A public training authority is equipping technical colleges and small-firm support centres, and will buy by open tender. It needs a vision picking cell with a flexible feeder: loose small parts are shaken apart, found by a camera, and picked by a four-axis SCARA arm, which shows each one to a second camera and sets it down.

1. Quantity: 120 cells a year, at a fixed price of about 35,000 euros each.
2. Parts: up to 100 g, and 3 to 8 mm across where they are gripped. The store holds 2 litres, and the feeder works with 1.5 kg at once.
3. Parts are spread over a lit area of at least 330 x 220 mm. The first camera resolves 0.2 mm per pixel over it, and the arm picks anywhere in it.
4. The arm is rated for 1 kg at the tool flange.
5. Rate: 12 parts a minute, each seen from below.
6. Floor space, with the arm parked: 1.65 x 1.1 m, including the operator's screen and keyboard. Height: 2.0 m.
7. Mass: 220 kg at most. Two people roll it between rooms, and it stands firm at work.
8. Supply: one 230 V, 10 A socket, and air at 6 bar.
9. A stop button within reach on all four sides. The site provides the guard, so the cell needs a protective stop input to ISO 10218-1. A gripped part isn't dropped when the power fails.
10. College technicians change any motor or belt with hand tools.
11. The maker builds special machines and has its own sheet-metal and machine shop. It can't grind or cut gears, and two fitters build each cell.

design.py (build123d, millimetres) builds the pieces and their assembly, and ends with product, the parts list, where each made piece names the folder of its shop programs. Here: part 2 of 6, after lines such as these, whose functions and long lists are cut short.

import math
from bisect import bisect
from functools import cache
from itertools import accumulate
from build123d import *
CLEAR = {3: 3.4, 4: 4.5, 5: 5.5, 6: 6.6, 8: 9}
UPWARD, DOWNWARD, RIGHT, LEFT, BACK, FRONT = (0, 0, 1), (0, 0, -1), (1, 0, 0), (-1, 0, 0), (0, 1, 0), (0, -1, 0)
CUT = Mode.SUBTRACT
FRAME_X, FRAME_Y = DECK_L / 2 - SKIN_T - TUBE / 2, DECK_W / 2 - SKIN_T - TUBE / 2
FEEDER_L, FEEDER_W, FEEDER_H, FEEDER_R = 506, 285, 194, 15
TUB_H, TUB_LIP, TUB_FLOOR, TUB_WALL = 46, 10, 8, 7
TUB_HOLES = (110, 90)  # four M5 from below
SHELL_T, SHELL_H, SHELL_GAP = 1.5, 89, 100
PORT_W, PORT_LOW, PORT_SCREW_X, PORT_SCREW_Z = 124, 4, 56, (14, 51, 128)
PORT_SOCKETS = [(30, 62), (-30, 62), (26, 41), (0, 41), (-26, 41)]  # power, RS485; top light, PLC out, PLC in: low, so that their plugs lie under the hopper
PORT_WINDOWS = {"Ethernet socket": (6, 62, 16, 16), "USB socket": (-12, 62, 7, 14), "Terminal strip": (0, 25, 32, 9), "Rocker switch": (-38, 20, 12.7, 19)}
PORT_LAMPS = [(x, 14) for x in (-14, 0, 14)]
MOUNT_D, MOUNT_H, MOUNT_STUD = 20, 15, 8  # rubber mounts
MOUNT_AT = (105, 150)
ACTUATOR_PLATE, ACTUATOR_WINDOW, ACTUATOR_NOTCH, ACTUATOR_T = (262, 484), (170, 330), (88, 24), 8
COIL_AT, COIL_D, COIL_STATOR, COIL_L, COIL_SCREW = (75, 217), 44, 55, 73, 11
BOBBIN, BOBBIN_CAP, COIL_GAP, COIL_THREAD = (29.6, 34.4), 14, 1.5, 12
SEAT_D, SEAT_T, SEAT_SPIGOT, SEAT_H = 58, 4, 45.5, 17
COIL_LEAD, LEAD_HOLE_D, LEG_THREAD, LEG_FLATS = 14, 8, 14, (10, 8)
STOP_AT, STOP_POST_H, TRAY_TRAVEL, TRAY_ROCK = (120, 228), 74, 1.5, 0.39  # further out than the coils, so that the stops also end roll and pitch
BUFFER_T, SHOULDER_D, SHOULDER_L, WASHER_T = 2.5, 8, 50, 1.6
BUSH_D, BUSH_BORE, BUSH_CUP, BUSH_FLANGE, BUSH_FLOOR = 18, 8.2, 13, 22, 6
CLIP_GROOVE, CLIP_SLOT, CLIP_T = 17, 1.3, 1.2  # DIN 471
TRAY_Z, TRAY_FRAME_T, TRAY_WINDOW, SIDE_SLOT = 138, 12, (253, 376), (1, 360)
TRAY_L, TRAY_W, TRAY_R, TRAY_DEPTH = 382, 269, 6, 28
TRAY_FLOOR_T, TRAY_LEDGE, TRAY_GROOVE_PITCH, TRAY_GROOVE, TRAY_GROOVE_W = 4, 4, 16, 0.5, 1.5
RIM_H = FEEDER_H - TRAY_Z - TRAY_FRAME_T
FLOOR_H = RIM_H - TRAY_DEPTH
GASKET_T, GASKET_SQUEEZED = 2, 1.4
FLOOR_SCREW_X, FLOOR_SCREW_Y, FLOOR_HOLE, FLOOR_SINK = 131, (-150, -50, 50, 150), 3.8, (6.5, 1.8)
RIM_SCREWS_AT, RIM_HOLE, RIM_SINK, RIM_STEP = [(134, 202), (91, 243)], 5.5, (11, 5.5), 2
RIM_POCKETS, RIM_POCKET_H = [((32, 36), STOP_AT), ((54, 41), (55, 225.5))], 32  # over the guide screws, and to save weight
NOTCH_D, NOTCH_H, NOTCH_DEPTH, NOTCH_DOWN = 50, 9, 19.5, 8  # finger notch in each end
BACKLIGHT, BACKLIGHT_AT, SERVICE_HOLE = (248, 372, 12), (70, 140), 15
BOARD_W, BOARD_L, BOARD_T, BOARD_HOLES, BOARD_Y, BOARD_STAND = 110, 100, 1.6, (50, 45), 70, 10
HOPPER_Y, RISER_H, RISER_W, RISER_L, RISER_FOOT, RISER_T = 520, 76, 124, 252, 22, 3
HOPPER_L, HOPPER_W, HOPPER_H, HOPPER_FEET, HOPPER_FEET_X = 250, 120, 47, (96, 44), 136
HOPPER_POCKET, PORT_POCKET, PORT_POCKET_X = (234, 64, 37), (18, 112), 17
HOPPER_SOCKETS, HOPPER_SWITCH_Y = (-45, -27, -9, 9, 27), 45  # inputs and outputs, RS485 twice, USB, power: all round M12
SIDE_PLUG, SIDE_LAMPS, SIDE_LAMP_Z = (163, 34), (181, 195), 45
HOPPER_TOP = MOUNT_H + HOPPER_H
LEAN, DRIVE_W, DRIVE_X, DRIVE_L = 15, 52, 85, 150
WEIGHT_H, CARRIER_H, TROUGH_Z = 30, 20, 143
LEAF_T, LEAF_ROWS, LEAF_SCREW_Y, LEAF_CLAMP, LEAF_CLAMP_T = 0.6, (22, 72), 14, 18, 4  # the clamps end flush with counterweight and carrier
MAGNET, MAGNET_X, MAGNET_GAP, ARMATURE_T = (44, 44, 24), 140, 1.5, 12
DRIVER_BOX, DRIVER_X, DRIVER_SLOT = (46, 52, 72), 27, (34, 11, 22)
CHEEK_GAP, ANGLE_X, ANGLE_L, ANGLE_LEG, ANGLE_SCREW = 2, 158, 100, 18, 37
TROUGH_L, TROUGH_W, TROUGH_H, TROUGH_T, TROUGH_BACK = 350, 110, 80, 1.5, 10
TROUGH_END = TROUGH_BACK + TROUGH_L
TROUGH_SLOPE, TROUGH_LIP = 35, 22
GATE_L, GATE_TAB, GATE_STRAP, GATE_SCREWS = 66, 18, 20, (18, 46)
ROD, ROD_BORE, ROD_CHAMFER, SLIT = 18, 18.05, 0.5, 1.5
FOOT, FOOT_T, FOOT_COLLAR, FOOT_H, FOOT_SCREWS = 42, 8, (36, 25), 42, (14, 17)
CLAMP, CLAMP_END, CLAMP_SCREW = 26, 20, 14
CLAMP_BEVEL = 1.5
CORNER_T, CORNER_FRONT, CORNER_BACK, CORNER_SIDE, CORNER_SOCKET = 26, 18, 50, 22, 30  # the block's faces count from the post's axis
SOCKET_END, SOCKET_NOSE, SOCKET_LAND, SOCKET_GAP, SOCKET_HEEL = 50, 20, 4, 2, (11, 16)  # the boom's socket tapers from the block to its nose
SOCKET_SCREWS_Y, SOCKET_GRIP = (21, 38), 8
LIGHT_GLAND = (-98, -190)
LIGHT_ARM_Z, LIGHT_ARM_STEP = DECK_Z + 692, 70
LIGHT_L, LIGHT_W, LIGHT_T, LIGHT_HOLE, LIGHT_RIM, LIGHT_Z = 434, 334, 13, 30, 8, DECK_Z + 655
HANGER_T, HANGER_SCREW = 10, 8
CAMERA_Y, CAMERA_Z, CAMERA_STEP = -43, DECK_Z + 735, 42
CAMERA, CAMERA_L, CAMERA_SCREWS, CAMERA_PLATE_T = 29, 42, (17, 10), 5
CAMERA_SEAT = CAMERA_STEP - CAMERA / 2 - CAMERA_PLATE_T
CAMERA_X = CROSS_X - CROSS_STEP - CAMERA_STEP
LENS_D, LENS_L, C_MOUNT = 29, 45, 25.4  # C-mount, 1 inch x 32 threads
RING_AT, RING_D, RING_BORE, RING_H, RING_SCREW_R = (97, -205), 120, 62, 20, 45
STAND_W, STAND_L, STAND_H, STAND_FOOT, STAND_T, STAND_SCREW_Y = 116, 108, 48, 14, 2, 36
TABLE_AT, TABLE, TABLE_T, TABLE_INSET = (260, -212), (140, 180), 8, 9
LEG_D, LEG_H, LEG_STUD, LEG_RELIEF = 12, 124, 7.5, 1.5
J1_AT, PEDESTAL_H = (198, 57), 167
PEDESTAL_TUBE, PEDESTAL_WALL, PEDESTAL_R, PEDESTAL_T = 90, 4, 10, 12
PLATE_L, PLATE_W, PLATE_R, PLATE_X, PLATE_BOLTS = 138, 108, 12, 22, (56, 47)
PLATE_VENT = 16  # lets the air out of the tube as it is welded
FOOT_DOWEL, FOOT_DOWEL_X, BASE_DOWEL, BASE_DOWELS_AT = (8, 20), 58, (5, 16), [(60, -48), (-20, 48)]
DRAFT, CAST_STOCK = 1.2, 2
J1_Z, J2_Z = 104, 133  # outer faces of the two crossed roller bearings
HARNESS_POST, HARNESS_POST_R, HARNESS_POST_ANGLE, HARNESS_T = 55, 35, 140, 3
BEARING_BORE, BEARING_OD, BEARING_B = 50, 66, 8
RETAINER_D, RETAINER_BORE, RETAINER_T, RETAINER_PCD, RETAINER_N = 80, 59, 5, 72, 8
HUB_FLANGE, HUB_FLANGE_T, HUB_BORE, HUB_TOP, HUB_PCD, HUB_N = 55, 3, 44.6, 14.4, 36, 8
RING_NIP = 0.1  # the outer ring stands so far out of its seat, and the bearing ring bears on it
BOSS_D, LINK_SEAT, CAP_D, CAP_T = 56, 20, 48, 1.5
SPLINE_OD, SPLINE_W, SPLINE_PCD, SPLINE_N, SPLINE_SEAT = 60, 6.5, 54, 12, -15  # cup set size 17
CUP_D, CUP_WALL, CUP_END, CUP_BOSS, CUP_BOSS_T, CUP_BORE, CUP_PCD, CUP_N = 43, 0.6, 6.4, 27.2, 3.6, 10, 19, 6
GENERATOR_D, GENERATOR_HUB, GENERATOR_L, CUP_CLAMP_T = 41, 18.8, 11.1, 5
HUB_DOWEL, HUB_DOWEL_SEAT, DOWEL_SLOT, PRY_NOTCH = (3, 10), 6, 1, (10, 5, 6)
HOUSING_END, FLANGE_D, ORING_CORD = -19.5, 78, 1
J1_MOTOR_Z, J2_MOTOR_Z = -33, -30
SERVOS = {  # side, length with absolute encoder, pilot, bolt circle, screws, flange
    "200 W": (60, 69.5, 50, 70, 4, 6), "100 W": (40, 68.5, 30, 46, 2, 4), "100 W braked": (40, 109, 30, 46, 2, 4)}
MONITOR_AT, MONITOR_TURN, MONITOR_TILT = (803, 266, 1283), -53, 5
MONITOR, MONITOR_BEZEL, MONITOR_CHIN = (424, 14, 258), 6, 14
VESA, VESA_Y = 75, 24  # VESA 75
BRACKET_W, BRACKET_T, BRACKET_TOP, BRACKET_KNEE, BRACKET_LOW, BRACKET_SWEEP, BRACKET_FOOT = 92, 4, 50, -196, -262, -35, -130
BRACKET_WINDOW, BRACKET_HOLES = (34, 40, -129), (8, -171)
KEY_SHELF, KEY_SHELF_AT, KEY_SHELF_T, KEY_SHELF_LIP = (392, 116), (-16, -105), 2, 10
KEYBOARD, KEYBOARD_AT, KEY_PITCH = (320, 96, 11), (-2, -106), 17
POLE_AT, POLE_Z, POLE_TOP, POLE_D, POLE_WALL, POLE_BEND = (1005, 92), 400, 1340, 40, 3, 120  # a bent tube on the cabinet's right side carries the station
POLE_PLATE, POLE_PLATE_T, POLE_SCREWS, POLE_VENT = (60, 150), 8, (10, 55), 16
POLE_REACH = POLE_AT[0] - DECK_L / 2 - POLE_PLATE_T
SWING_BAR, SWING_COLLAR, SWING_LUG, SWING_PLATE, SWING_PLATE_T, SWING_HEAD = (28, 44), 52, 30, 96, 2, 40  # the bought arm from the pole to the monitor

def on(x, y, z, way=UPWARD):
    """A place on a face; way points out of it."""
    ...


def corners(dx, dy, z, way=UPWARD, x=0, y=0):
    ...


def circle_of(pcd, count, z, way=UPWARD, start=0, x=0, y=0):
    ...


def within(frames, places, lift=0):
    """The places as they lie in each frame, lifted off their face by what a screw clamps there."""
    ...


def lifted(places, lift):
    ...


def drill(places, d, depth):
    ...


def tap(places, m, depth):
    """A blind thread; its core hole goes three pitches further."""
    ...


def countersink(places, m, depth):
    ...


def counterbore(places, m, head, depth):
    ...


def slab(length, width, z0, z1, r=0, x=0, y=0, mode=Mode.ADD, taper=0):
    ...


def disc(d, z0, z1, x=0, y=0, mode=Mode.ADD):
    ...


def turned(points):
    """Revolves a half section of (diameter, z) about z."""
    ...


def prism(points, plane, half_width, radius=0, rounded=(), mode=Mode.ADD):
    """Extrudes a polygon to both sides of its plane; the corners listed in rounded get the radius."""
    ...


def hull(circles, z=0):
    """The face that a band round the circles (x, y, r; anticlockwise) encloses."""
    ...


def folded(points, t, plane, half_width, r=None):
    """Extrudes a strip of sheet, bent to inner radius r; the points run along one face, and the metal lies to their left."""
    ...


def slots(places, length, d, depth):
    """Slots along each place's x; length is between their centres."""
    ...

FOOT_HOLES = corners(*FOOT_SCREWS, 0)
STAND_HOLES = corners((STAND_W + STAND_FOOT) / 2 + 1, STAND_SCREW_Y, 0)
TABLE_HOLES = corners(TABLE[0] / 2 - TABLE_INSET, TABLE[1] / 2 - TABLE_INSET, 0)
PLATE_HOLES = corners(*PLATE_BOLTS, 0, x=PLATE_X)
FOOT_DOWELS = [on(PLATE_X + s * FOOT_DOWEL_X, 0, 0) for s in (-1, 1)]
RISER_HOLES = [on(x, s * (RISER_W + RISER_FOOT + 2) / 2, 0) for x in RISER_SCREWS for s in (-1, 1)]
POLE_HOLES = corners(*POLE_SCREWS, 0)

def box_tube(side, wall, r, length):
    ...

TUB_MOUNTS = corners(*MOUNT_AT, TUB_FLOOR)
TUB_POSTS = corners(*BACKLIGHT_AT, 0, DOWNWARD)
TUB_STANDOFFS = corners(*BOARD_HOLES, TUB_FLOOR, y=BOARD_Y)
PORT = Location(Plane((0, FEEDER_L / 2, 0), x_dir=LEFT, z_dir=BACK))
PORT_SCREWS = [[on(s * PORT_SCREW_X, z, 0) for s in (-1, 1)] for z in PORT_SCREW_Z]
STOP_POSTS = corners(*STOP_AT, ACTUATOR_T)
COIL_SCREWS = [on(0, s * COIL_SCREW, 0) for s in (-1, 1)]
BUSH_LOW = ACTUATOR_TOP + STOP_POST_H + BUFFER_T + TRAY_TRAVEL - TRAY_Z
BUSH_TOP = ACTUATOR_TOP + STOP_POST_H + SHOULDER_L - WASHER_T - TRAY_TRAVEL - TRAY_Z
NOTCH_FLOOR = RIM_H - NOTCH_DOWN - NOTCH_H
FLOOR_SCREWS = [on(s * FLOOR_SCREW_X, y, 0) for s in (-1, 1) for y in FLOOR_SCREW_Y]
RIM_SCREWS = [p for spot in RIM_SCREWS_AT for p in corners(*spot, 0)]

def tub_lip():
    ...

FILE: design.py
def make_feeder_base():
    with BuildPart() as tub:
        slab(FEEDER_W, FEEDER_L, 0, TUB_H, FEEDER_R)
        add(tub_lip())
        slab(FEEDER_W - 2 * TUB_WALL, FEEDER_L - 2 * TUB_WALL, TUB_FLOOR, TUB_H + TUB_LIP, 12, mode=CUT)
        drill(corners(*COIL_AT, TUB_H + TUB_LIP), SEAT_D + 4, TUB_H + TUB_LIP - TUB_FLOOR)  # room for the springs
        slab(SHELL_GAP, 2 * TUB_WALL, TUB_FLOOR, TUB_H + TUB_LIP, y=(FEEDER_L - TUB_WALL) / 2, mode=CUT)  # behind the connector plate
        drill(TUB_MOUNTS, 6, TUB_FLOOR)
        countersink(TUB_POSTS, 6, TUB_FLOOR)
        drill(corners(*TUB_HOLES, TUB_FLOOR), 5, TUB_FLOOR)
        drill(TUB_STANDOFFS, 3, TUB_FLOOR)
        drill(within(PORT, PORT_SCREWS[0] + PORT_SCREWS[1]), 3, TUB_WALL)
    return tub.part


def make_shell():
    x, y = FEEDER_W / 2, FEEDER_L / 2
    with BuildPart() as shell:
        folded([(-SHELL_GAP / 2, y), (-x, y), (-x, -y), (x, -y), (x, y), (SHELL_GAP / 2, y)], SHELL_T, Plane.XY.offset(TUB_H + SHELL_H / 2), SHELL_H / 2, FEEDER_R - SHELL_T)
        drill(within(PORT, PORT_SCREWS[1]), CLEAR[3], SHELL_T)
        drill(within(PORT, PORT_SCREWS[2]), 4.2, SHELL_T)  # for clinch nuts M3
    return shell.part


def make_connector_plate():
    with BuildPart() as plate:
        slab(PORT_W, TUB_H + SHELL_H - PORT_LOW, 0, SHELL_T, 3, y=(TUB_H + SHELL_H + PORT_LOW) / 2)
        drill(lifted(sum(PORT_SCREWS, []), SHELL_T), CLEAR[3], SHELL_T)
        drill([on(x, y, SHELL_T) for x, y in PORT_SOCKETS], 12.3, SHELL_T)
        drill([on(x, y, SHELL_T) for x, y in PORT_LAMPS], 4, SHELL_T)
        for x, y, width, height in PORT_WINDOWS.values():
            slab(width, height, 0, SHELL_T, 0, x, y, CUT)
    return plate.part


LEAD_HOLES = corners(COIL_AT[0] - COIL_LEAD, COIL_AT[1], 0)


def make_actuator_plate():
    with BuildPart() as plate:
        slab(*ACTUATOR_PLATE, 0, ACTUATOR_T, 12)
        slab(*ACTUATOR_WINDOW, 0, ACTUATOR_T, 10, mode=CUT)
        slab(ACTUATOR_NOTCH[0], 2 * ACTUATOR_NOTCH[1], 0, ACTUATOR_T, 6, y=ACTUATOR_PLATE[1] / 2, mode=CUT)
        drill(corners(*MOUNT_AT, ACTUATOR_T), CLEAR[6], ACTUATOR_T)
        countersink(within(corners(*COIL_AT, 0, DOWNWARD), COIL_SCREWS), 4, ACTUATOR_T)
        drill(lifted(LEAD_HOLES, ACTUATOR_T), LEAD_HOLE_D, ACTUATOR_T)
        drill(STOP_POSTS, 6, ACTUATOR_T)
    return plate.part


def make_spring_seat():
    with BuildPart() as seat:
        turned([(CLEAR[6], 0), (SEAT_D, 0), (SEAT_D, SEAT_T), (SEAT_SPIGOT, SEAT_T), (SEAT_SPIGOT, SEAT_H - 1), (SEAT_SPIGOT - 2, SEAT_H), (CLEAR[6], SEAT_H)])
        drill([on(s * COIL_LEAD, 0, SEAT_H) for s in (-1, 1)], 6, SEAT_H)
        drill(lifted(COIL_SCREWS, SEAT_H), CLEAR[4], SEAT_H)
    return seat.part


def make_coil_stator():
    core, bore = BOBBIN[0] - 2 * COIL_GAP, BOBBIN[1] + 2 * COIL_GAP
    with BuildPart() as pot:
        turned([(0, 0), (COIL_D, 0), (COIL_D, COIL_STATOR), (bore, COIL_STATOR), (bore, 16), (core, 16), (core, COIL_STATOR), (0, COIL_STATOR)])
        drill(within(Rot(0, 180, 0), COIL_SCREWS), 4, COIL_THREAD)
    return pot.part


def make_coil_mover():
    (inner, outer), cap = BOBBIN, COIL_L - BOBBIN_CAP
    with BuildPart() as bobbin:
        turned([(0, COIL_L), (38, COIL_L), (38, cap), (outer, cap), (outer, 22), (inner, 22), (inner, cap), (0, cap)])
        drill(lifted(COIL_SCREWS, COIL_L), 4, COIL_THREAD)
    return bobbin.part


def make_pillar(height):
    """An M6 stud below the shoulder at z = 0, and an M6 hole in the top. The stud goes in with thread lock."""
    with BuildPart() as pillar:
        turned([(0, -LEG_STUD), (4.6, -LEG_STUD), (6, 0.7 - LEG_STUD), (6, -LEG_RELIEF), (4.6, -LEG_RELIEF), (4.6, 0), (LEG_D, 0), (LEG_D, height), (0, height)])
        tap([on(0, 0, height)], 6, LEG_THREAD)
        for side in (-1, 1):
            slab(LEG_D, 2, height - LEG_FLATS[1], height, y=side * (LEG_FLATS[0] / 2 + 1), mode=CUT)  # for a spanner
    return pillar.part


def make_shoulder_screw():
    with BuildPart() as screw:
        turned([(0, -10), (6, -10), (6, 0), (SHOULDER_D - 0.02, 0), (SHOULDER_D - 0.02, SHOULDER_L), (13, SHOULDER_L), (13, SHOULDER_L + 5.5), (0, SHOULDER_L + 5.5)])
        with BuildSketch(Plane.XY.offset(SHOULDER_L + 5.5)):
            RegularPolygon(2, 6, major_radius=False)
        extrude(amount=-3, mode=CUT)
    return screw.part


def make_guide_bush():
    """A cup that hangs in the frame and holds the counter spring. The tray rocks about its short bore, level with the coils, which keep 0.9 of their gap."""
    seat, floor = BUSH_D + 0.06, BUSH_LOW + BUSH_FLOOR
    with BuildPart() as bush:
        turned([(BUSH_BORE, BUSH_LOW), (seat - 1, BUSH_LOW), (seat, BUSH_LOW + 0.5), (seat, -CLIP_SLOT), (CLIP_GROOVE, -CLIP_SLOT), (CLIP_GROOVE, 0), (seat, 0), (seat, TRAY_FRAME_T),
                (BUSH_FLANGE, TRAY_FRAME_T), (BUSH_FLANGE, BUSH_TOP), (BUSH_CUP, BUSH_TOP), (BUSH_CUP, floor), (BUSH_BORE, floor)])
    return bush.part


def make_moving_frame():
    with BuildPart() as frame:
        slab(FEEDER_W, FEEDER_L, 0, TRAY_FRAME_T, FEEDER_R)
        slab(*TRAY_WINDOW, 0, TRAY_FRAME_T, 7, mode=CUT)
        countersink(within(corners(*COIL_AT, TRAY_FRAME_T), COIL_SCREWS), 4, TRAY_FRAME_T)
        drill(corners(*STOP_AT, TRAY_FRAME_T), BUSH_D, TRAY_FRAME_T)
        drill(lifted(FLOOR_SCREWS, TRAY_FRAME_T), 3, TRAY_FRAME_T)
        drill(lifted(RIM_SCREWS, TRAY_FRAME_T), 4, TRAY_FRAME_T)
        for side in (-1, 1):
            slab(2 * SIDE_SLOT[0], SIDE_SLOT[1], 0, TRAY_FRAME_T, x=side * FEEDER_W / 2, mode=CUT)
    return frame.part


TRAY_PADS = (int((TRAY_W - 8) / TRAY_GROOVE_PITCH), int((TRAY_L - 8) / TRAY_GROOVE_PITCH))


def make_tray_floor():
    """Its skirt is screwed down on the frame, in wide holes, as the acetal grows more. A grid of shallow grooves keeps round parts from rolling."""
    pad, low = TRAY_GROOVE_PITCH - TRAY_GROOVE_W, FLOOR_H - TRAY_GROOVE
    with BuildPart() as floor:
        slab(TRAY_W + 2 * TRAY_LEDGE - 1, TRAY_L + 2 * TRAY_LEDGE - 1, 0, FLOOR_H, TRAY_R + TRAY_LEDGE)
        slab(*TRAY_WINDOW, 0, FLOOR_H - TRAY_FLOOR_T, 10.5, mode=CUT)  # thin over the backlight
        drill(lifted(FLOOR_SCREWS, FLOOR_H), *FLOOR_SINK)
        drill(lifted(FLOOR_SCREWS, FLOOR_H), FLOOR_HOLE, FLOOR_H)
        rim = Pos(0, 0, low) * Wire.make_rect(*[n * TRAY_GROOVE_PITCH + TRAY_GROOVE_W for n in TRAY_PADS])
        pads = [Pos(0, 0, low) * p * Wire.make_rect(pad, pad) for p in GridLocations(TRAY_GROOVE_PITCH, TRAY_GROOVE_PITCH, *TRAY_PADS).local_locations]
        extrude(Face(rim, pads), amount=TRAY_GROOVE + 1, dir=UPWARD, mode=CUT, clean=False)
    return floor.part


def make_tray_rim():
    """Two pairs of screws in each end hold its sides straight. With them out, it is lifted 18 by its finger notches and drawn out from under the hopper."""
    with BuildPart() as rim:
        slab(FEEDER_W, FEEDER_L, 0, RIM_H, FEEDER_R)
        slab(TRAY_W, TRAY_L, 0, RIM_H, TRAY_R + 2.5, mode=CUT)
        slab(TRAY_W + 2 * TRAY_LEDGE, TRAY_L + 2 * TRAY_LEDGE, 0, FLOOR_H + GASKET_SQUEEZED, TRAY_R + TRAY_LEDGE, mode=CUT)
        slab(FEEDER_W, TRAY_L, RIM_H - RIM_STEP, RIM_H, mode=CUT)
        for size, spot in RIM_POCKETS:
            for corner in corners(*spot, 0):
                slab(*size, 0, RIM_POCKET_H, 8.5, corner.position.X, corner.position.Y, CUT)
        for side in (-1, 1):
            disc(NOTCH_D, NOTCH_FLOOR, NOTCH_FLOOR + NOTCH_H, 0, side * (FEEDER_L / 2 + NOTCH_D / 2 - NOTCH_DEPTH), CUT)
        drill(lifted(RIM_SCREWS, RIM_H), *RIM_SINK)
        drill(lifted(RIM_SCREWS, RIM_H), RIM_HOLE, RIM_H)  # wide, as the acetal grows more than the frame
    return rim.part


def make_floor_gasket():
    """Drawn free: it wedges in the rim's ledge, and closes the gap over the floor against thin parts."""
    with BuildPart() as gasket:
        slab(TRAY_W + 2 * TRAY_LEDGE + 0.6, TRAY_L + 2 * TRAY_LEDGE + 0.6, -GASKET_T, 0, TRAY_R + TRAY_LEDGE + 0.3)
        slab(TRAY_W + 1, TRAY_L + 1, -GASKET_T, 0, TRAY_R + 3, mode=CUT)
    return gasket.part


def make_backlight():
    with BuildPart() as light:
        slab(BACKLIGHT[0], BACKLIGHT[1], 0, BACKLIGHT[2], 6)
        drill(TUB_POSTS, 6, LEG_STUD + 1)  # in its back; the lit face is whole
    return light.part


def make_driver_board():
    with BuildPart() as board:
        slab(BOARD_W, BOARD_L, 0, BOARD_T)
        drill(corners(*BOARD_HOLES, BOARD_T), 3.2, BOARD_T)
    return board.part


# ---------------------------------------------------------------- Hopper
SLANT = math.tan(math.radians(LEAN))
LEAF_FACES = [Pos(DRIVE_X + k * DRIVE_L, 0, HOPPER_TOP) * Rot(0, -LEAN, 0) * Location(Plane((0, 0, 0), x_dir=(0, 2 * k - 1, 0), z_dir=(2 * k - 1, 0, 0))) for k in (0, 1)]
LEAF_SCREWS = [[on(s * LEAF_SCREW_Y, row, 0) for s in (-1, 1)] for row in LEAF_ROWS]
HOPPER_MOUNTS = corners(*HOPPER_FEET, MOUNT_H, DOWNWARD, x=HOPPER_FEET_X)
HOPPER_ROOF = MOUNT_H + HOPPER_POCKET[2]
WEIGHT_SCREWS = [on(DRIVE_X + x, 0, HOPPER_TOP, DOWNWARD) for x in (28, 118)]
DRIVER_SCREWS = [on(DRIVER_X, s * 18, HOPPER_TOP, DOWNWARD) for s in (-1, 1)]
MAGNET_SCREWS = [on(MAGNET_X, s * 14, HOPPER_TOP + WEIGHT_H) for s in (-1, 1)]
ARMATURE_X = MAGNET_X + MAGNET[0] / 2 + MAGNET_GAP + ARMATURE_T / 2
ARMATURE_SCREWS = [on(ARMATURE_X, s * 12, TROUGH_Z) for s in (-1, 1)]
TROUGH_SCREWS = [on(s * ANGLE_SCREW, DRIVE_W / 2, TROUGH_Z - CARRIER_H / 2, BACK) for s in (-1, 1)]
ANGLES = [Pos(ANGLE_X, 0) * Rot(0, 0, turn) for turn in (0, 180)]
SIDE_PLUGS = [on(SIDE_PLUG[0], s * HOPPER_W / 2, SIDE_PLUG[1], (0, s, 0)) for s in (-1, 1)]
HOPPER_LAMPS = [on(x, -HOPPER_W / 2, SIDE_LAMP_Z, FRONT) for x in SIDE_LAMPS]
HOPPER_WALL = (HOPPER_W - HOPPER_POCKET[1]) / 2
CHEEK_SCREWS = [on(DRIVE_X + x, s * DRIVE_W / 2, HOPPER_TOP + WEIGHT_H / 2, (0, s, 0)) for s in (-1, 1) for x in (42, 100)]
PORT_Z = MOUNT_H + 18
*HOPPER_PORTS, HOPPER_SWITCH = [on(0, y, PORT_Z, LEFT) for y in (*HOPPER_SOCKETS, HOPPER_SWITCH_Y)]
GATE = Pos(TROUGH_END - (TROUGH_H - TROUGH_LIP) * math.tan(math.radians(TROUGH_SLOPE)), 0, TROUGH_Z + TROUGH_H) * Rot(0, 90 - TROUGH_SLOPE, 0)
GATE_HOLES = [on(x, s * (TROUGH_W / 2 - TROUGH_T), -GATE_TAB + 7, (0, s, 0)) for s in (-1, 1) for x in GATE_SCREWS]


def slanted(z0, z1, gap=0):
    """The side view of a block between the two leaf springs, which ends that gap short of each."""
    return [(DRIVE_X + gap + k * (DRIVE_L - 2 * gap) - (z - HOPPER_TOP) * SLANT, z) for k, z in ((0, z0), (1, z0), (1, z1), (0, z1))]


def hat(width, height, foot, t, plane, half_length):
    x = width / 2
    folded([(-x - foot, 0), (t - x, 0), (t - x, height - t), (x - t, height - t), (x - t, 0), (x + foot, 0)], t, plane, half_length)


def make_hopper_riser():
    with BuildPart() as riser:
        hat(RISER_W, RISER_H, RISER_FOOT, RISER_T, Plane.YZ.offset(HOPPER_L / 2), RISER_L / 2)
        drill(lifted(RISER_HOLES, RISER_T) + corners(*HOPPER_FEET, RISER_H, x=HOPPER_FEET_X), CLEAR[6], RISER_T)
    return riser.part


def make_hopper_base():
    with BuildPart() as base:
        slab(HOPPER_L, HOPPER_W, MOUNT_H, HOPPER_TOP, 6, HOPPER_L / 2)
        slab(*HOPPER_POCKET[:2], MOUNT_H, HOPPER_ROOF, 8.5, HOPPER_L / 2, mode=CUT)
        slab(*PORT_POCKET, MOUNT_H, HOPPER_ROOF, 8.5, PORT_POCKET_X, mode=CUT)
        tap(HOPPER_MOUNTS, 6, 10)
        roof = HOPPER_TOP - HOPPER_ROOF
        drill(lifted(WEIGHT_SCREWS, roof), CLEAR[6], roof)
        drill(lifted(DRIVER_SCREWS, roof), CLEAR[4], roof)
        drill([on(DRIVER_X, 0, HOPPER_TOP)], 14, roof)  # cable way
        drill([*HOPPER_PORTS, HOPPER_SWITCH], 12, (HOPPER_L - HOPPER_POCKET[0]) / 2 + 2)
        drill(SIDE_PLUGS, 12, HOPPER_WALL)
        drill(HOPPER_LAMPS, 4, HOPPER_WALL)
    return base.part


def make_side_plug():
    with BuildPart() as plug:
        turned([(0, -8), (12, -8), (12, 0), (16, 0), (16, 1.5), (12, 3), (0, 3)])
        slab(8, 1.5, 1, 3, mode=CUT)
    return plug.part


def make_hopper_lamp():
    with BuildPart() as lamp:
        turned([(0, -12), (3.5, -12), (3.9, -10), (3.9, 0), (5.5, 0), (5.5, 0.6), (3, 1.4), (0, 1.6)])
    return lamp.part


def make_counterweight():
    with BuildPart() as weight:
        prism(slanted(HOPPER_TOP, HOPPER_TOP + WEIGHT_H), Plane.XZ, DRIVE_W / 2)
        tap(WEIGHT_SCREWS, 6, 12)
        tap(MAGNET_SCREWS + CHEEK_SCREWS, 4, 8)
        tap(within(LEAF_FACES, LEAF_SCREWS[0]), 5, 9)
    return weight.part


def make_carrier():
    with BuildPart() as carrier:
        prism(slanted(TROUGH_Z - CARRIER_H, TROUGH_Z), Plane.XZ, DRIVE_W / 2)
        counterbore(ARMATURE_SCREWS, 4, 6, CARRIER_H)
        tap(within(ANGLES, TROUGH_SCREWS), 4, 10)
        tap(within(LEAF_FACES, LEAF_SCREWS[1]), 5, 9)
    return carrier.part


def make_leaf_spring():
    with BuildPart() as leaf:
        slab(DRIVE_W, LEAF_ROWS[1] - LEAF_ROWS[0] + LEAF_CLAMP, 0, LEAF_T, 2, y=sum(LEAF_ROWS) / 2)
        drill(lifted(LEAF_SCREWS[0] + LEAF_SCREWS[1], LEAF_T), CLEAR[5], LEAF_T)
        drill([on(0, sum(LEAF_ROWS) / 2 - 1, LEAF_T)], 8, LEAF_T)  # for the magnet's lead, where the leaf hardly bends
    return leaf.part


def make_leaf_clamp():
    with BuildPart() as clamp:
        slab(DRIVE_W, LEAF_CLAMP, 0, LEAF_CLAMP_T, 2)
        drill([on(s * LEAF_SCREW_Y, 0, LEAF_CLAMP_T) for s in (-1, 1)], CLEAR[5], LEAF_CLAMP_T)
    return clamp.part


def make_magnet():
    with BuildPart() as magnet:
        slab(MAGNET[0], MAGNET[1], HOPPER_TOP + WEIGHT_H, HOPPER_TOP + WEIGHT_H + MAGNET[2], 3, MAGNET_X)
        drill(lifted(MAGNET_SCREWS, MAGNET[2]), CLEAR[4], MAGNET[2])
    return magnet.part


def make_armature():
    with BuildPart() as armature:
        slab(ARMATURE_T, MAGNET[1], TROUGH_Z - CARRIER_H - MAGNET[2], TROUGH_Z - CARRIER_H, 1, ARMATURE_X)
        drill(lifted(ARMATURE_SCREWS, -CARRIER_H), 4, 8)
    return armature.part


def make_hopper_driver():
    with BuildPart() as box:
        slab(DRIVER_BOX[0], DRIVER_BOX[1], HOPPER_TOP, HOPPER_TOP + DRIVER_BOX[2], 2, DRIVER_X)
        drill(DRIVER_SCREWS, 4, 8)
        length, height, rise = DRIVER_SLOT
        for side in (-1, 1):
            face = Location(Plane((DRIVER_X, side * DRIVER_BOX[1] / 2, HOPPER_TOP + rise), x_dir=RIGHT, z_dir=(0, side, 0)))
            slots([face], length - height, height, 2)
            with Locations(*[face * Pos(s * 8, 0, -1.2) for s in (-1, 1)]):
                Cylinder(3.5, 1.6)  # heads of the lid's screws
    return box.part


def make_hopper_cheek():
    with BuildPart() as cheek:
        prism(slanted(HOPPER_TOP + CHEEK_GAP, TROUGH_Z - CARRIER_H - CHEEK_GAP, CHEEK_GAP), Plane.XZ.offset(-(DRIVE_W + TROUGH_T) / 2), TROUGH_T / 2, 2, range(4))
        drill(lifted(CHEEK_SCREWS[2:], TROUGH_T), CLEAR[4], TROUGH_T)
    return cheek.part


def make_trough():
    y, top, relief = TROUGH_W / 2, TROUGH_Z + TROUGH_H, 2 * TROUGH_T + 0.5
    with BuildPart() as trough:
        folded([(-y, top), (-y, TROUGH_Z), (y, TROUGH_Z), (y, top)], TROUGH_T, Plane.YZ.offset(TROUGH_BACK + (TROUGH_L + relief) / 2), (TROUGH_L - relief) / 2)
        folded([(TROUGH_BACK, top), (TROUGH_BACK, TROUGH_Z), (TROUGH_BACK + 3 * relief, TROUGH_Z)], TROUGH_T, Plane.XZ, y - relief)
        slab(TROUGH_T, TROUGH_W - 2 * TROUGH_T - 1, TROUGH_Z + relief, top, x=TROUGH_BACK + TROUGH_T / 2)  # back and sides close the corners
        for side in (-1, 1):
            slab(relief, TROUGH_T, TROUGH_Z + relief, top, 0, TROUGH_BACK + relief / 2, side * (y - TROUGH_T / 2))
        prism([(GATE.position.X, top), (TROUGH_END, TROUGH_Z + TROUGH_LIP), (TROUGH_END, top)], Plane.XZ, y, mode=CUT)
        drill(within(GATE, GATE_HOLES, TROUGH_T), CLEAR[3], TROUGH_T)
    return trough.part


def make_trough_bracket():
    """Welded under the trough and screwed to the carrier's side, so that the track stays smooth."""
    y = DRIVE_W / 2
    with BuildPart() as bracket:
        folded([(y + ANGLE_LEG, TROUGH_Z), (y, TROUGH_Z), (y, TROUGH_Z - ANGLE_LEG)], TROUGH_T, Plane.YZ, ANGLE_L / 2)
        drill(lifted(TROUGH_SCREWS, TROUGH_T), CLEAR[4], TROUGH_T)
    return bracket.part


def make_gate():
    """x runs down the slope of the trough's mouth."""
    y, lean = TROUGH_W / 2 - TROUGH_T, math.radians(90 - TROUGH_SLOPE)
    with BuildPart() as gate:
        folded([(y, -GATE_TAB), (y, 0), (-y, 0), (-y, -GATE_TAB)], TROUGH_T, Plane.YZ.offset((GATE_L + 6) / 2), (GATE_L - 6) / 2)
        folded([(10, 0), (0, 0), (-GATE_STRAP * math.cos(lean), -GATE_STRAP * math.sin(lean))], TROUGH_T, Plane.XZ, y - 2 * TROUGH_T - 1)
        drill(GATE_HOLES, CLEAR[3], TROUGH_T)
    return gate.part


# ---------------------------------------------------------------- Camera stand and lights
FOOT_CLAMP = on(FOOT_COLLAR[0] / 2 - 4.5, FOOT_COLLAR[1] / 2, FOOT_H - 10, BACK)
LOW_CLAMP = on(0, CLAMP / 2, -CLAMP_SCREW, BACK)
CORNER_CLAMP = on(-CLAMP_SCREW, -CLAMP / 2, 0, FRONT)
CORNER_SET = on(-CLAMP_END, CORNER_BACK - CORNER_SOCKET / 2, 0, LEFT)
SOCKET_SCREWS = [on(CORNER_SIDE, y, 0, RIGHT) for y in SOCKET_SCREWS_Y]
SOCKET_CLAMP = on((CORNER_SIDE + SOCKET_GAP + SOCKET_END) / 2, -(CORNER_FRONT + ROD / 2) / 2, CORNER_T / 2)
HANGER_DROP = LIGHT_ARM_Z - LIGHT_Z - LIGHT_T / 2
HANGER_HOLES = [on(s * HANGER_SCREW, -HANGER_DROP, HANGER_T) for s in (-1, 1)]
HANGER_SET = on(0, CLAMP / 2 + 1, HANGER_T / 2, BACK)
HANGERS = [Pos(LIGHT_ARM_STEP - FRAME_X - CAMERA_X, s * LIGHT_L / 2, LIGHT_ARM_Z - LIGHT_Z) * Rot(0, 0, 90 + 90 * s) * Rot(90, 0, 0) for s in (-1, 1)]
PLATE_TO_CLAMP = [on(0, s * 7, CAMERA_SEAT) for s in (-1, 1)]
PLATE_TO_CAMERA = corners(*CAMERA_SCREWS, CAMERA_SEAT, DOWNWARD)
LENS_SEAT = on(-CAMERA_L / 2, 0, CAMERA_STEP, LEFT)
RING_SCREWS = circle_of(2 * RING_SCREW_R, 4, STAND_H, DOWNWARD, 45)


def high_clamp(step):
    return on(CLAMP / 2, 0, step + CLAMP_SCREW, RIGHT)


def clamp_screw_hole(place, width):
    drill([place], 4, width)
    drill([place], CLEAR[4], width / 2)


def make_rod(length, wall=0):
    with BuildPart() as rod:
        disc(ROD, 0, length)
        chamfer(rod.edges().filter_by(GeomType.CIRCLE), ROD_CHAMFER)
        if wall:
            disc(ROD - 2 * wall, 0, length, mode=CUT)
    return rod.part


def make_post_foot():
    with BuildPart() as foot:
        slab(FOOT, FOOT, 0, FOOT_T, 3)
        slab(*FOOT_COLLAR, FOOT_T, FOOT_H, 3)
        disc(ROD_BORE, 0, FOOT_H, mode=CUT)
        slab(FOOT / 2, SLIT, 0, FOOT_H, x=FOOT / 4, mode=CUT)
        drill(lifted(FOOT_HOLES, FOOT_T), CLEAR[4], FOOT_T)
        clamp_screw_hole(FOOT_CLAMP, FOOT_COLLAR[1])
    return foot.part


def split_bar(top, bevel=0):
    """Square bar with a slit bore along x at z = 0."""
    slab(CLAMP, CLAMP, -CLAMP_END, top, 2)
    if bevel:
        chamfer(edges().filter_by(Plane.XY), bevel)
    drill([on(CLAMP / 2, 0, 0, RIGHT)], ROD_BORE, CLAMP)
    slab(CLAMP, SLIT, -CLAMP_END, 0, mode=CUT)
    clamp_screw_hole(LOW_CLAMP, CLAMP)


def make_cross_clamp(step):
    with BuildPart() as clamp:
        split_bar(step + CLAMP_END, CLAMP_BEVEL)
        drill([on(0, CLAMP / 2, step, BACK)], ROD_BORE, CLAMP)
        slab(SLIT, CLAMP, step, step + CLAMP_END, mode=CUT)
        clamp_screw_hole(high_clamp(step), CLAMP)
    return clamp.part


def make_camera_clamp():
    with BuildPart() as clamp:
        split_bar(CAMERA_SEAT)
        tap(PLATE_TO_CLAMP, 3, 8)
    return clamp.part


def make_corner_clamp():
    """It clamps the post, and holds the tie tube in its back."""
    with BuildPart() as clamp:
        slab(CLAMP_END + CORNER_SIDE, CORNER_FRONT + CORNER_BACK, -CORNER_T / 2, CORNER_T / 2, 2, (CORNER_SIDE - CLAMP_END) / 2, (CORNER_BACK - CORNER_FRONT) / 2)
        disc(ROD_BORE, -CORNER_T / 2, CORNER_T / 2, mode=CUT)
        drill([on(0, CORNER_BACK, 0, BACK)], ROD_BORE, CORNER_SOCKET)
        slab(CLAMP_END, SLIT, -CORNER_T / 2, CORNER_T / 2, x=-CLAMP_END / 2, mode=CUT)
        tap([CORNER_CLAMP], 4, CLAMP - 3)
        counterbore([CORNER_CLAMP * Pos(0, 0, CORNER_FRONT - CLAMP / 2)], 4, CORNER_FRONT - CLAMP / 2, CORNER_FRONT)
        drill([CORNER_SET], 6, CLAMP_END)
        tap(SOCKET_SCREWS, 4, 9.5)
    return clamp.part


def socket_wedge():
    root = CORNER_SIDE + SOCKET_GAP
    with BuildPart() as wedge:
        prism([(root, -CORNER_FRONT), (SOCKET_END, -CORNER_FRONT), (SOCKET_END, SOCKET_NOSE), (CORNER_SIDE + SOCKET_LAND, CORNER_BACK), (CORNER_SIDE, CORNER_BACK), (CORNER_SIDE, SOCKET_HEEL[1]), (root, SOCKET_HEEL[0])],
              Plane.XY, CORNER_T / 2, 2, [0, 1, 2, 3])
    return wedge.part


def make_boom_socket():
    """Its heel is screwed to the corner clamp; its split jaws stand clear of it, so that they can close on the boom."""
    length = SOCKET_END - CORNER_SIDE
    with BuildPart() as socket:
        add(socket_wedge())
        drill([on(SOCKET_END, 0, 0, RIGHT)], ROD_BORE, length)
        slab(2 * length, CORNER_FRONT, -SLIT / 2, SLIT / 2, x=SOCKET_END, y=-CORNER_FRONT / 2, mode=CUT)
        clamp_screw_hole(SOCKET_CLAMP, CORNER_T)
        counterbore(lifted(SOCKET_SCREWS, length), 4, length - SOCKET_GRIP, length)
    return socket.part


def make_hanger():
    with BuildPart() as hanger:
        low, top = -HANGER_DROP - LIGHT_T / 2, HANGER_SET.position.Y
        slab(CLAMP, top - low, 0, HANGER_T, 3, y=(top + low) / 2)
        disc(ROD_BORE, 0, HANGER_T, mode=CUT)
        drill(HANGER_HOLES, CLEAR[3], HANGER_T)
        drill([HANGER_SET], 4, top)
    return hanger.part


def make_light_frame():
    with BuildPart() as frame:
        slab(LIGHT_W, LIGHT_L, 0, LIGHT_T, 2)
        slab(LIGHT_W - 2 * LIGHT_RIM, LIGHT_L - 2 * LIGHT_RIM, 0, 3, mode=CUT)
        add(make_light_diffuser(), mode=CUT)
        disc(LIGHT_HOLE + 3, 0, 3)
        disc(10, LIGHT_T, LIGHT_T + 10, *LIGHT_GLAND)
        for corner in corners(LIGHT_W / 2 - 14, LIGHT_L / 2 - 6, 0):
            disc(5.5, LIGHT_T, LIGHT_T + 4, corner.position.X, corner.position.Y)  # heads of the lid's screws
        disc(LIGHT_HOLE, 0, LIGHT_T, mode=CUT)
        drill(within(HANGERS, HANGER_HOLES, -HANGER_T), 3, 7)
    return frame.part

def make_light_diffuser():
    with BuildPart() as pane:
        slab(LIGHT_W - 2 * LIGHT_RIM + 2, LIGHT_L - 2 * LIGHT_RIM + 2, 1, 3)
        disc(LIGHT_HOLE + 3, 0, 3, mode=CUT)
    return pane.part


def make_camera_plate():
    with BuildPart() as plate:
        slab(CAMERA_L + 4, CAMERA, CAMERA_SEAT, CAMERA_SEAT + CAMERA_PLATE_T, 2)
        countersink(lifted(PLATE_TO_CLAMP, CAMERA_PLATE_T), 3, CAMERA_PLATE_T)
        drill(PLATE_TO_CAMERA, CLEAR[3], CAMERA_PLATE_T)
    return plate.part


def make_camera():
    """It looks along -x."""
    with BuildPart() as camera:
        with BuildSketch(Plane.YZ):
            with Locations((0, CAMERA_STEP)):
                RectangleRounded(CAMERA, CAMERA, 2)
        extrude(amount=CAMERA_L / 2, both=True)
        for y in (-6, 6):
            with Locations((CAMERA_L / 2 + 4, y, CAMERA_STEP + 3)):
                Cylinder(4.5, 8, rotation=(0, 90, 0))
        drill([LENS_SEAT], C_MOUNT, 4)
        drill(lifted(PLATE_TO_CAMERA, -CAMERA_PLATE_T), 3, 4)
    return camera.part


def make_lens():
    with BuildPart() as lens:
        turned([(0, -3.5), (C_MOUNT, -3.5), (C_MOUNT, 0), (LENS_D - 2, 0), (LENS_D - 2, 6), (LENS_D, 6), (LENS_D, 16), (LENS_D - 2, 16), (LENS_D - 2, 19), (LENS_D, 19), (LENS_D, LENS_L), (LENS_D - 4, LENS_L), (LENS_D - 8, LENS_L - 4), (0, LENS_L - 3)])
    return lens.part


def make_cable_tie(d=ROD, loop=6.5):
    with BuildPart() as tie:
        extrude(hull([(0, 0, d / 2 + 1), (0, d / 2 + 3, loop + 1)]), amount=3)
        extrude(hull([(0, 0, d / 2), (0, d / 2 + 3, loop)]), amount=3, mode=CUT)
    return tie.part


def make_ring_stand():
    with BuildPart() as stand:
        hat(STAND_W, STAND_H, STAND_FOOT + 1, STAND_T, Plane.XZ, STAND_L / 2)
        drill([on(0, 0, STAND_H)], RING_BORE, STAND_T)
        drill(lifted(STAND_HOLES, STAND_T), CLEAR[4], STAND_T)
        drill(lifted(RING_SCREWS, STAND_T), CLEAR[3], STAND_T)
    return stand.part


RING_CONE = [(RING_BORE + 2, RING_H - 9), (RING_D - 3, RING_H - 2.5)]


def make_ring_housing():
    with BuildPart() as housing:
        ribs = [(d, z + k) for z in (4, 9) for d, k in ((RING_D, 0), (RING_D - 3, 0), (RING_D - 3, 2), (RING_D, 2))]
        turned([(RING_BORE, 0), (RING_D, 0), *ribs, (RING_D, RING_H), (RING_D - 4, RING_H), (RING_D - 4, RING_H - 0.5), (RING_D - 3, RING_H - 0.5), *RING_CONE[::-1], (RING_BORE + 2, RING_H - 7), (RING_BORE, RING_H - 7)])
        drill(lifted(RING_SCREWS, STAND_H), 3, 7)
    return housing.part


def make_ring_diffuser():
    with BuildPart() as cone:
        turned([*RING_CONE, *[(d, z + 2) for d, z in RING_CONE[::-1]]])
    return cone.part


def make_table_top():
    with BuildPart() as top:
        slab(*TABLE, 0, TABLE_T, 4)
        countersink(lifted(TABLE_HOLES, TABLE_T), 6, TABLE_T)
    return top.part


# ---------------------------------------------------------------- Monitor; the viewer is toward -y
STATION, SCREEN = Pos(*MONITOR_AT) * Rot(0, 0, MONITOR_TURN), Rot(-MONITOR_TILT, 0, 0)
SWING_PIVOT = Pos((STATION.inverse() * Pos(*POLE_AT, MONITOR_AT[2])).position)  # the pole's axis, at the monitor's height
SWING_CLAMP = SWING_PIVOT * on(SWING_LUG, 10, 0, BACK)
VESA_HOLES = within(SCREEN, [on(i * VESA / 2, VESA_Y, j * VESA / 2, BACK) for i in (-1, 1) for j in (-1, 1)])
KEY_SHELF_SCREWS = corners(30, 24, BRACKET_LOW, y=BRACKET_FOOT + 36)
SCREEN_SIZE = (MONITOR[0] - 2 * MONITOR_BEZEL, MONITOR[2] - MONITOR_BEZEL - MONITOR_CHIN)


def screen_pane(mode):
    with Locations(SCREEN * Pos(0, 0.5, (MONITOR_CHIN - MONITOR_BEZEL) / 2)):
        Box(SCREEN_SIZE[0], 1, SCREEN_SIZE[1], mode=mode)


def make_monitor_case():
    with BuildPart() as case:
        with BuildSketch(Plane(SCREEN * Plane.XZ.location)):
            RectangleRounded(MONITOR[0], MONITOR[2], 4)
        extrude(amount=-MONITOR[1])
        with BuildSketch(Plane(SCREEN * Plane.XZ.offset(-MONITOR[1]).location)):
            RectangleRounded(MONITOR[0] - 100, MONITOR[2] - 70, 30)
        extrude(amount=MONITOR[1] - VESA_Y, taper=45)
        screen_pane(CUT)
        drill(VESA_HOLES, 4, 8)
    return case.part


def make_monitor_screen():
    with BuildPart() as pane:
        screen_pane(Mode.ADD)
    return pane.part


def make_monitor_bracket():
    top, knee = [(SCREEN * Pos(0, VESA_Y, z)).position for z in (BRACKET_TOP, BRACKET_KNEE)]
    with BuildPart() as bracket:
        folded([(top.Y, top.Z), (knee.Y, knee.Z), (BRACKET_SWEEP, BRACKET_LOW), (BRACKET_FOOT, BRACKET_LOW)], BRACKET_T, Plane.YZ, BRACKET_W / 2, 2 * BRACKET_T)
        drill(lifted(VESA_HOLES, BRACKET_T), CLEAR[4], BRACKET_T)
        drill(KEY_SHELF_SCREWS, 4, BRACKET_T)
        step, z = BRACKET_HOLES
        drill(within(SCREEN, [on(i * step, VESA_Y, z + j * step, FRONT) for i in (-1, 1) for j in (-1, 1)]), 9, BRACKET_T)  # for cable ties
        with BuildSketch(Plane(SCREEN * Plane.XZ.offset(-VESA_Y).location)):
            with Locations((0, BRACKET_WINDOW[2])):
                RectangleRounded(*BRACKET_WINDOW[:2], 5)
        extrude(amount=-BRACKET_T, mode=CUT)
    return bracket.part


def make_monitor_arm():
    """Its plate is screwed to the monitor through the bracket; its slit collar swings and slides on the pole until it is clamped."""
    (x, y, _), (width, height), back = SWING_PIVOT.position, SWING_BAR, VESA_Y + BRACKET_T
    with BuildPart() as arm:
        with BuildSketch(Plane(SCREEN * Plane.XZ.offset(-back).location)):
            RectangleRounded(SWING_PLATE, SWING_PLATE, 8)
        extrude(amount=-SWING_PLATE_T)
        with Locations(SCREEN * Pos(0, back, 0)):
            Box(SWING_HEAD, y - back, height - 12, align=(Align.CENTER, Align.MIN, Align.CENTER))  # the tilt head, drawn as set
        slab(x + SWING_HEAD, width, -height / 2, height / 2, 10, (x - SWING_HEAD) / 2, y)
        disc(SWING_COLLAR, -height / 2, height / 2, x, y)
        slab(16, 20, -height / 2, height / 2, 2, x + SWING_LUG, y)
        disc(POLE_D + 0.1, -height / 2, height / 2, x, y, CUT)
        slab(SWING_COLLAR, SLIT, -height / 2, height / 2, 0, x + SWING_COLLAR / 2, y, CUT)
        drill([SWING_CLAMP], 6, 20)
        drill([SWING_CLAMP], CLEAR[6], 10)
        drill(lifted(VESA_HOLES, BRACKET_T + SWING_PLATE_T), CLEAR[4], SWING_PLATE_T)
    return arm.part


def make_monitor_pole():
    """It leaves its plate along x, and is bent up."""
    with BuildPart() as pole:
        with BuildLine(Plane.XZ) as path:
            FilletPolyline((0, 0), (POLE_REACH, 0), (POLE_REACH, POLE_TOP - POLE_Z), radius=POLE_BEND)
        with BuildSketch(Plane.YZ):
            Circle(POLE_D / 2)
            Circle(POLE_D / 2 - POLE_WALL, mode=CUT)
        sweep(path=path.wire())
    return pole.part


def make_pole_plate():
    with BuildPart() as plate:
        slab(*POLE_PLATE, 0, POLE_PLATE_T, 8)
        drill(lifted(POLE_HOLES, POLE_PLATE_T), CLEAR[5], POLE_PLATE_T)
        drill([on(0, 0, POLE_PLATE_T)], POLE_VENT, POLE_PLATE_T)
    return plate.part


def make_pole_cap():
    bore = POLE_D - 2 * POLE_WALL
    with BuildPart() as cap:
        turned([(0, 4), (POLE_D - 4, 4), (POLE_D, 2), (POLE_D, 0), (bore, 0), (bore, -4), (bore + 0.5, -4), (bore, -7), (bore + 0.5, -7), (bore - 1, -11), (bore - 3, -11), (bore - 3, 2), (0, 2)])
    return cap.part


def make_keyboard_shelf():
    x, y, half = *KEY_SHELF_AT, KEY_SHELF[1] / 2
    with BuildPart() as shelf:
        folded([(y - half, BRACKET_LOW + KEY_SHELF_LIP), (y - half, BRACKET_LOW), (y + half, BRACKET_LOW), (y + half, BRACKET_LOW + KEY_SHELF_LIP)], KEY_SHELF_T, Plane.YZ.offset(x), KEY_SHELF[0] / 2)
        drill(lifted(KEY_SHELF_SCREWS, KEY_SHELF_T), CLEAR[4], KEY_SHELF_T)
    return shelf.part


def make_keyboard():
    length, width, height = KEYBOARD
    with BuildPart() as keyboard:
        slab(length, width, 3, height, 5)
        for side in (-1, 1):
            slab(20, width - 10, 0, 3, 3, side * (length / 2 - 20))
        with Locations((0, 0, height + 2)):
            with GridLocations(KEY_PITCH, KEY_PITCH, int(length / KEY_PITCH), int(width / KEY_PITCH)):
                Box(KEY_PITCH - 3, KEY_PITCH - 3, 4)
    return keyboard.part


# ---------------------------------------------------------------- Pedestal
BASE_DOWELS = [on(x, y, 0) for x, y in BASE_DOWELS_AT]


def make_pedestal_tube():
    with BuildPart() as tube:
        box_tube(PEDESTAL_TUBE, PEDESTAL_WALL, PEDESTAL_R, PEDESTAL_H - 2 * PEDESTAL_T)
    return tube.part


def make_pedestal_foot():
    with BuildPart() as plate:
        slab(PLATE_L, PLATE_W, -PEDESTAL_T, 0, PLATE_R, PLATE_X)
        drill([on(PLATE_X, 0, 0)], PLATE_VENT, PEDESTAL_T)
        drill(PLATE_HOLES, CLEAR[6], PEDESTAL_T)
        drill(FOOT_DOWELS, FOOT_DOWEL[0], PEDESTAL_T)
    return plate.part


def make_pedestal_top():
    """It closes the arm's base below. A straight driver reaches the foot's screws through its M8 holes."""
    with BuildPart() as plate:
        slab(PLATE_L, PLATE_W, -PEDESTAL_T, 0, PLATE_R, PLATE_X)
        drill(PLATE_HOLES, 8, PEDESTAL_T)
        drill(BASE_DOWELS, BASE_DOWEL[0], PEDESTAL_T)
    return plate.part


# ---------------------------------------------------------------- Joints 1 and 2: one set of pieces, z toward the output
JOINT_1, JOINT_2 = Pos(0, 0, J1_Z), Pos(0, 0, J2_Z) * Rot(180, 0, 0)
RETAINER_SCREWS = circle_of(RETAINER_PCD, RETAINER_N, 0, start=22.5)
RETAINER_SINK = 3.2
HUB_SCREWS = circle_of(HUB_PCD, HUB_N, HUB_TOP, start=22.5)
HUB_PIN = on(HUB_PCD / 2, 0, HUB_TOP)
CUP_SCREWS = circle_of(CUP_PCD, CUP_N, CUP_END, DOWNWARD)  # M5 of class 12.9 at 9 N m: the boss slips at 77 N m
HARNESS_POSTS = [Rot(0, 0, s * HARNESS_POST_ANGLE) * on(HARNESS_POST_R, 0, J2_Z - J2_MOTOR_Z) for s in (-1, 1)]
SPLINE_SCREWS = circle_of(SPLINE_PCD, SPLINE_N, SPLINE_SEAT)
SPLINE_END = SPLINE_SEAT - SPLINE_W
BEARING_PITCH = (BEARING_BORE + BEARING_OD) / 2


def servo_screws(kind, z=0):
    return circle_of(SERVOS[kind][3], SERVOS[kind][4], z, DOWNWARD, 45)


def joint_housing(joint):
    """Cuts the seats of the bearing, the circular spline and the motor flange."""
    drill([joint], RETAINER_D + 1, RING_NIP)
    drill([joint], BEARING_OD, BEARING_B)
    drill([joint], SPLINE_OD, -HOUSING_END)
    drill([joint * Pos(0, 0, HOUSING_END)], FLANGE_D + 1, CAST_STOCK)


def joint_output(joint, top):
    """Cuts a link's seat for the hub, the holes of its screws, a radial slot for its dowel, and the recess for the cap, with a notch to prise it out."""
    drill([joint * Rot(180, 0, 0)], BEARING_BORE, HUB_TOP)
    drill([joint * Pos(0, 0, top)], CAP_D, top - LINK_SEAT)
    drill(within(joint, HUB_SCREWS, LINK_SEAT - HUB_TOP), CLEAR[4], LINK_SEAT - HUB_TOP)
    slots(within(joint, [HUB_PIN], LINK_SEAT - HUB_TOP), DOWEL_SLOT, HUB_DOWEL[0], LINK_SEAT - HUB_TOP)
    length, width, depth = PRY_NOTCH
    slots([joint * Pos(1 - CAP_D / 2, 0, top)], length - width, width, depth)


def make_roller_ring(outer):
    """A ring of the crossed roller bearing; the rollers are drawn as a ridge on the inner ring, in the outer one's V race."""
    seat, gap, wedge = (BEARING_OD, BEARING_PITCH + 0.6, 2.1) if outer else (BEARING_BORE, BEARING_PITCH - 0.6, 2.65)
    with BuildPart() as ring:
        turned([(seat, -0.4), (seat + math.copysign(0.8, gap - seat), 0), (gap, 0), (gap, wedge - BEARING_B / 2), (gap + 2 * wedge, -BEARING_B / 2), (gap, -wedge - BEARING_B / 2), (gap, -BEARING_B),
                (seat + math.copysign(0.8, gap - seat), -BEARING_B), (seat, 0.4 - BEARING_B)])
    return ring.part


def make_bearing_ring():
    with BuildPart() as ring:
        turned([(RETAINER_BORE, 0), (RETAINER_D, 0), (RETAINER_D, RETAINER_T), (RETAINER_BORE, RETAINER_T)])
        counterbore(lifted(RETAINER_SCREWS, RETAINER_T), 3, RETAINER_SINK, RETAINER_T)
    return ring.part


def make_output_hub():
    low = -BEARING_B - HUB_FLANGE_T
    with BuildPart() as hub:
        turned([(HUB_BORE + 1, low), (HUB_FLANGE, low), (HUB_FLANGE, -BEARING_B), (BEARING_BORE, -BEARING_B), (BEARING_BORE, HUB_TOP - 0.5), (BEARING_BORE - 1, HUB_TOP),
                (CUP_BORE, HUB_TOP), (CUP_BORE, CUP_END), (HUB_BORE, CUP_END), (HUB_BORE, low + 0.5)])
        drill(HUB_SCREWS, 4, HUB_TOP - CUP_END)
        drill(CUP_SCREWS, 5, HUB_TOP - CUP_END)
        drill([HUB_PIN], HUB_DOWEL[0], HUB_DOWEL_SEAT)
    return hub.part


def make_cup_clamp():
    """Spreads the screws' load on the flexspline's boss, and centres it in the hub."""
    face, pin = CUP_END - CUP_BOSS_T, CUP_BORE - 0.02
    with BuildPart() as clamp:
        turned([(0, face - CUP_CLAMP_T), (CUP_BOSS, face - CUP_CLAMP_T), (CUP_BOSS, face), (pin, face), (pin, CUP_END + 3.5), (pin - 1, CUP_END + 4), (0, CUP_END + 4)])
        drill(lifted(CUP_SCREWS, CUP_BOSS_T + CUP_CLAMP_T), CLEAR[5], CUP_CLAMP_T)
    return clamp.part


def make_circular_spline():
    with BuildPart() as ring:
        disc(SPLINE_OD, SPLINE_END, SPLINE_SEAT)
        chamfer(ring.edges().filter_by(GeomType.CIRCLE), 0.6)
        disc(CUP_D + 0.3, SPLINE_END, SPLINE_SEAT, mode=CUT)  # the fine teeth are drawn smooth
        drill(SPLINE_SCREWS, 3.5, SPLINE_W)
    return ring.part


def make_flexspline():
    floor, inner = CUP_END - 1, CUP_D - 2 * CUP_WALL
    with BuildPart() as cup:
        turned([(CUP_BORE, CUP_END), (CUP_BOSS, CUP_END), (CUP_BOSS, floor), (CUP_D - 3, floor), (CUP_D, floor - 1.5), (CUP_D, SPLINE_END), (inner, SPLINE_END), (inner, floor - 1.8),
                (inner - 2.4, floor - CUP_WALL), (CUP_BOSS, floor - CUP_WALL), (CUP_BOSS, CUP_END - CUP_BOSS_T), (CUP_BORE + 0.8, CUP_END - CUP_BOSS_T), (CUP_BORE, CUP_END - CUP_BOSS_T + 0.4)])
        drill(lifted(CUP_SCREWS, CUP_BOSS_T), CLEAR[5], CUP_BOSS_T)
    return cup.part


def flatted(d, flat, z0, z1, mode=Mode.ADD):
    """A round with one flat, toward +x."""
    with BuildSketch(Plane.XY.offset(z0)) as section:
        Circle(d / 2)
        with Locations((flat + d / 2, 0)):
            Rectangle(d, d, mode=CUT)
    extrude(section.sketch, amount=z1 - z0, mode=mode)
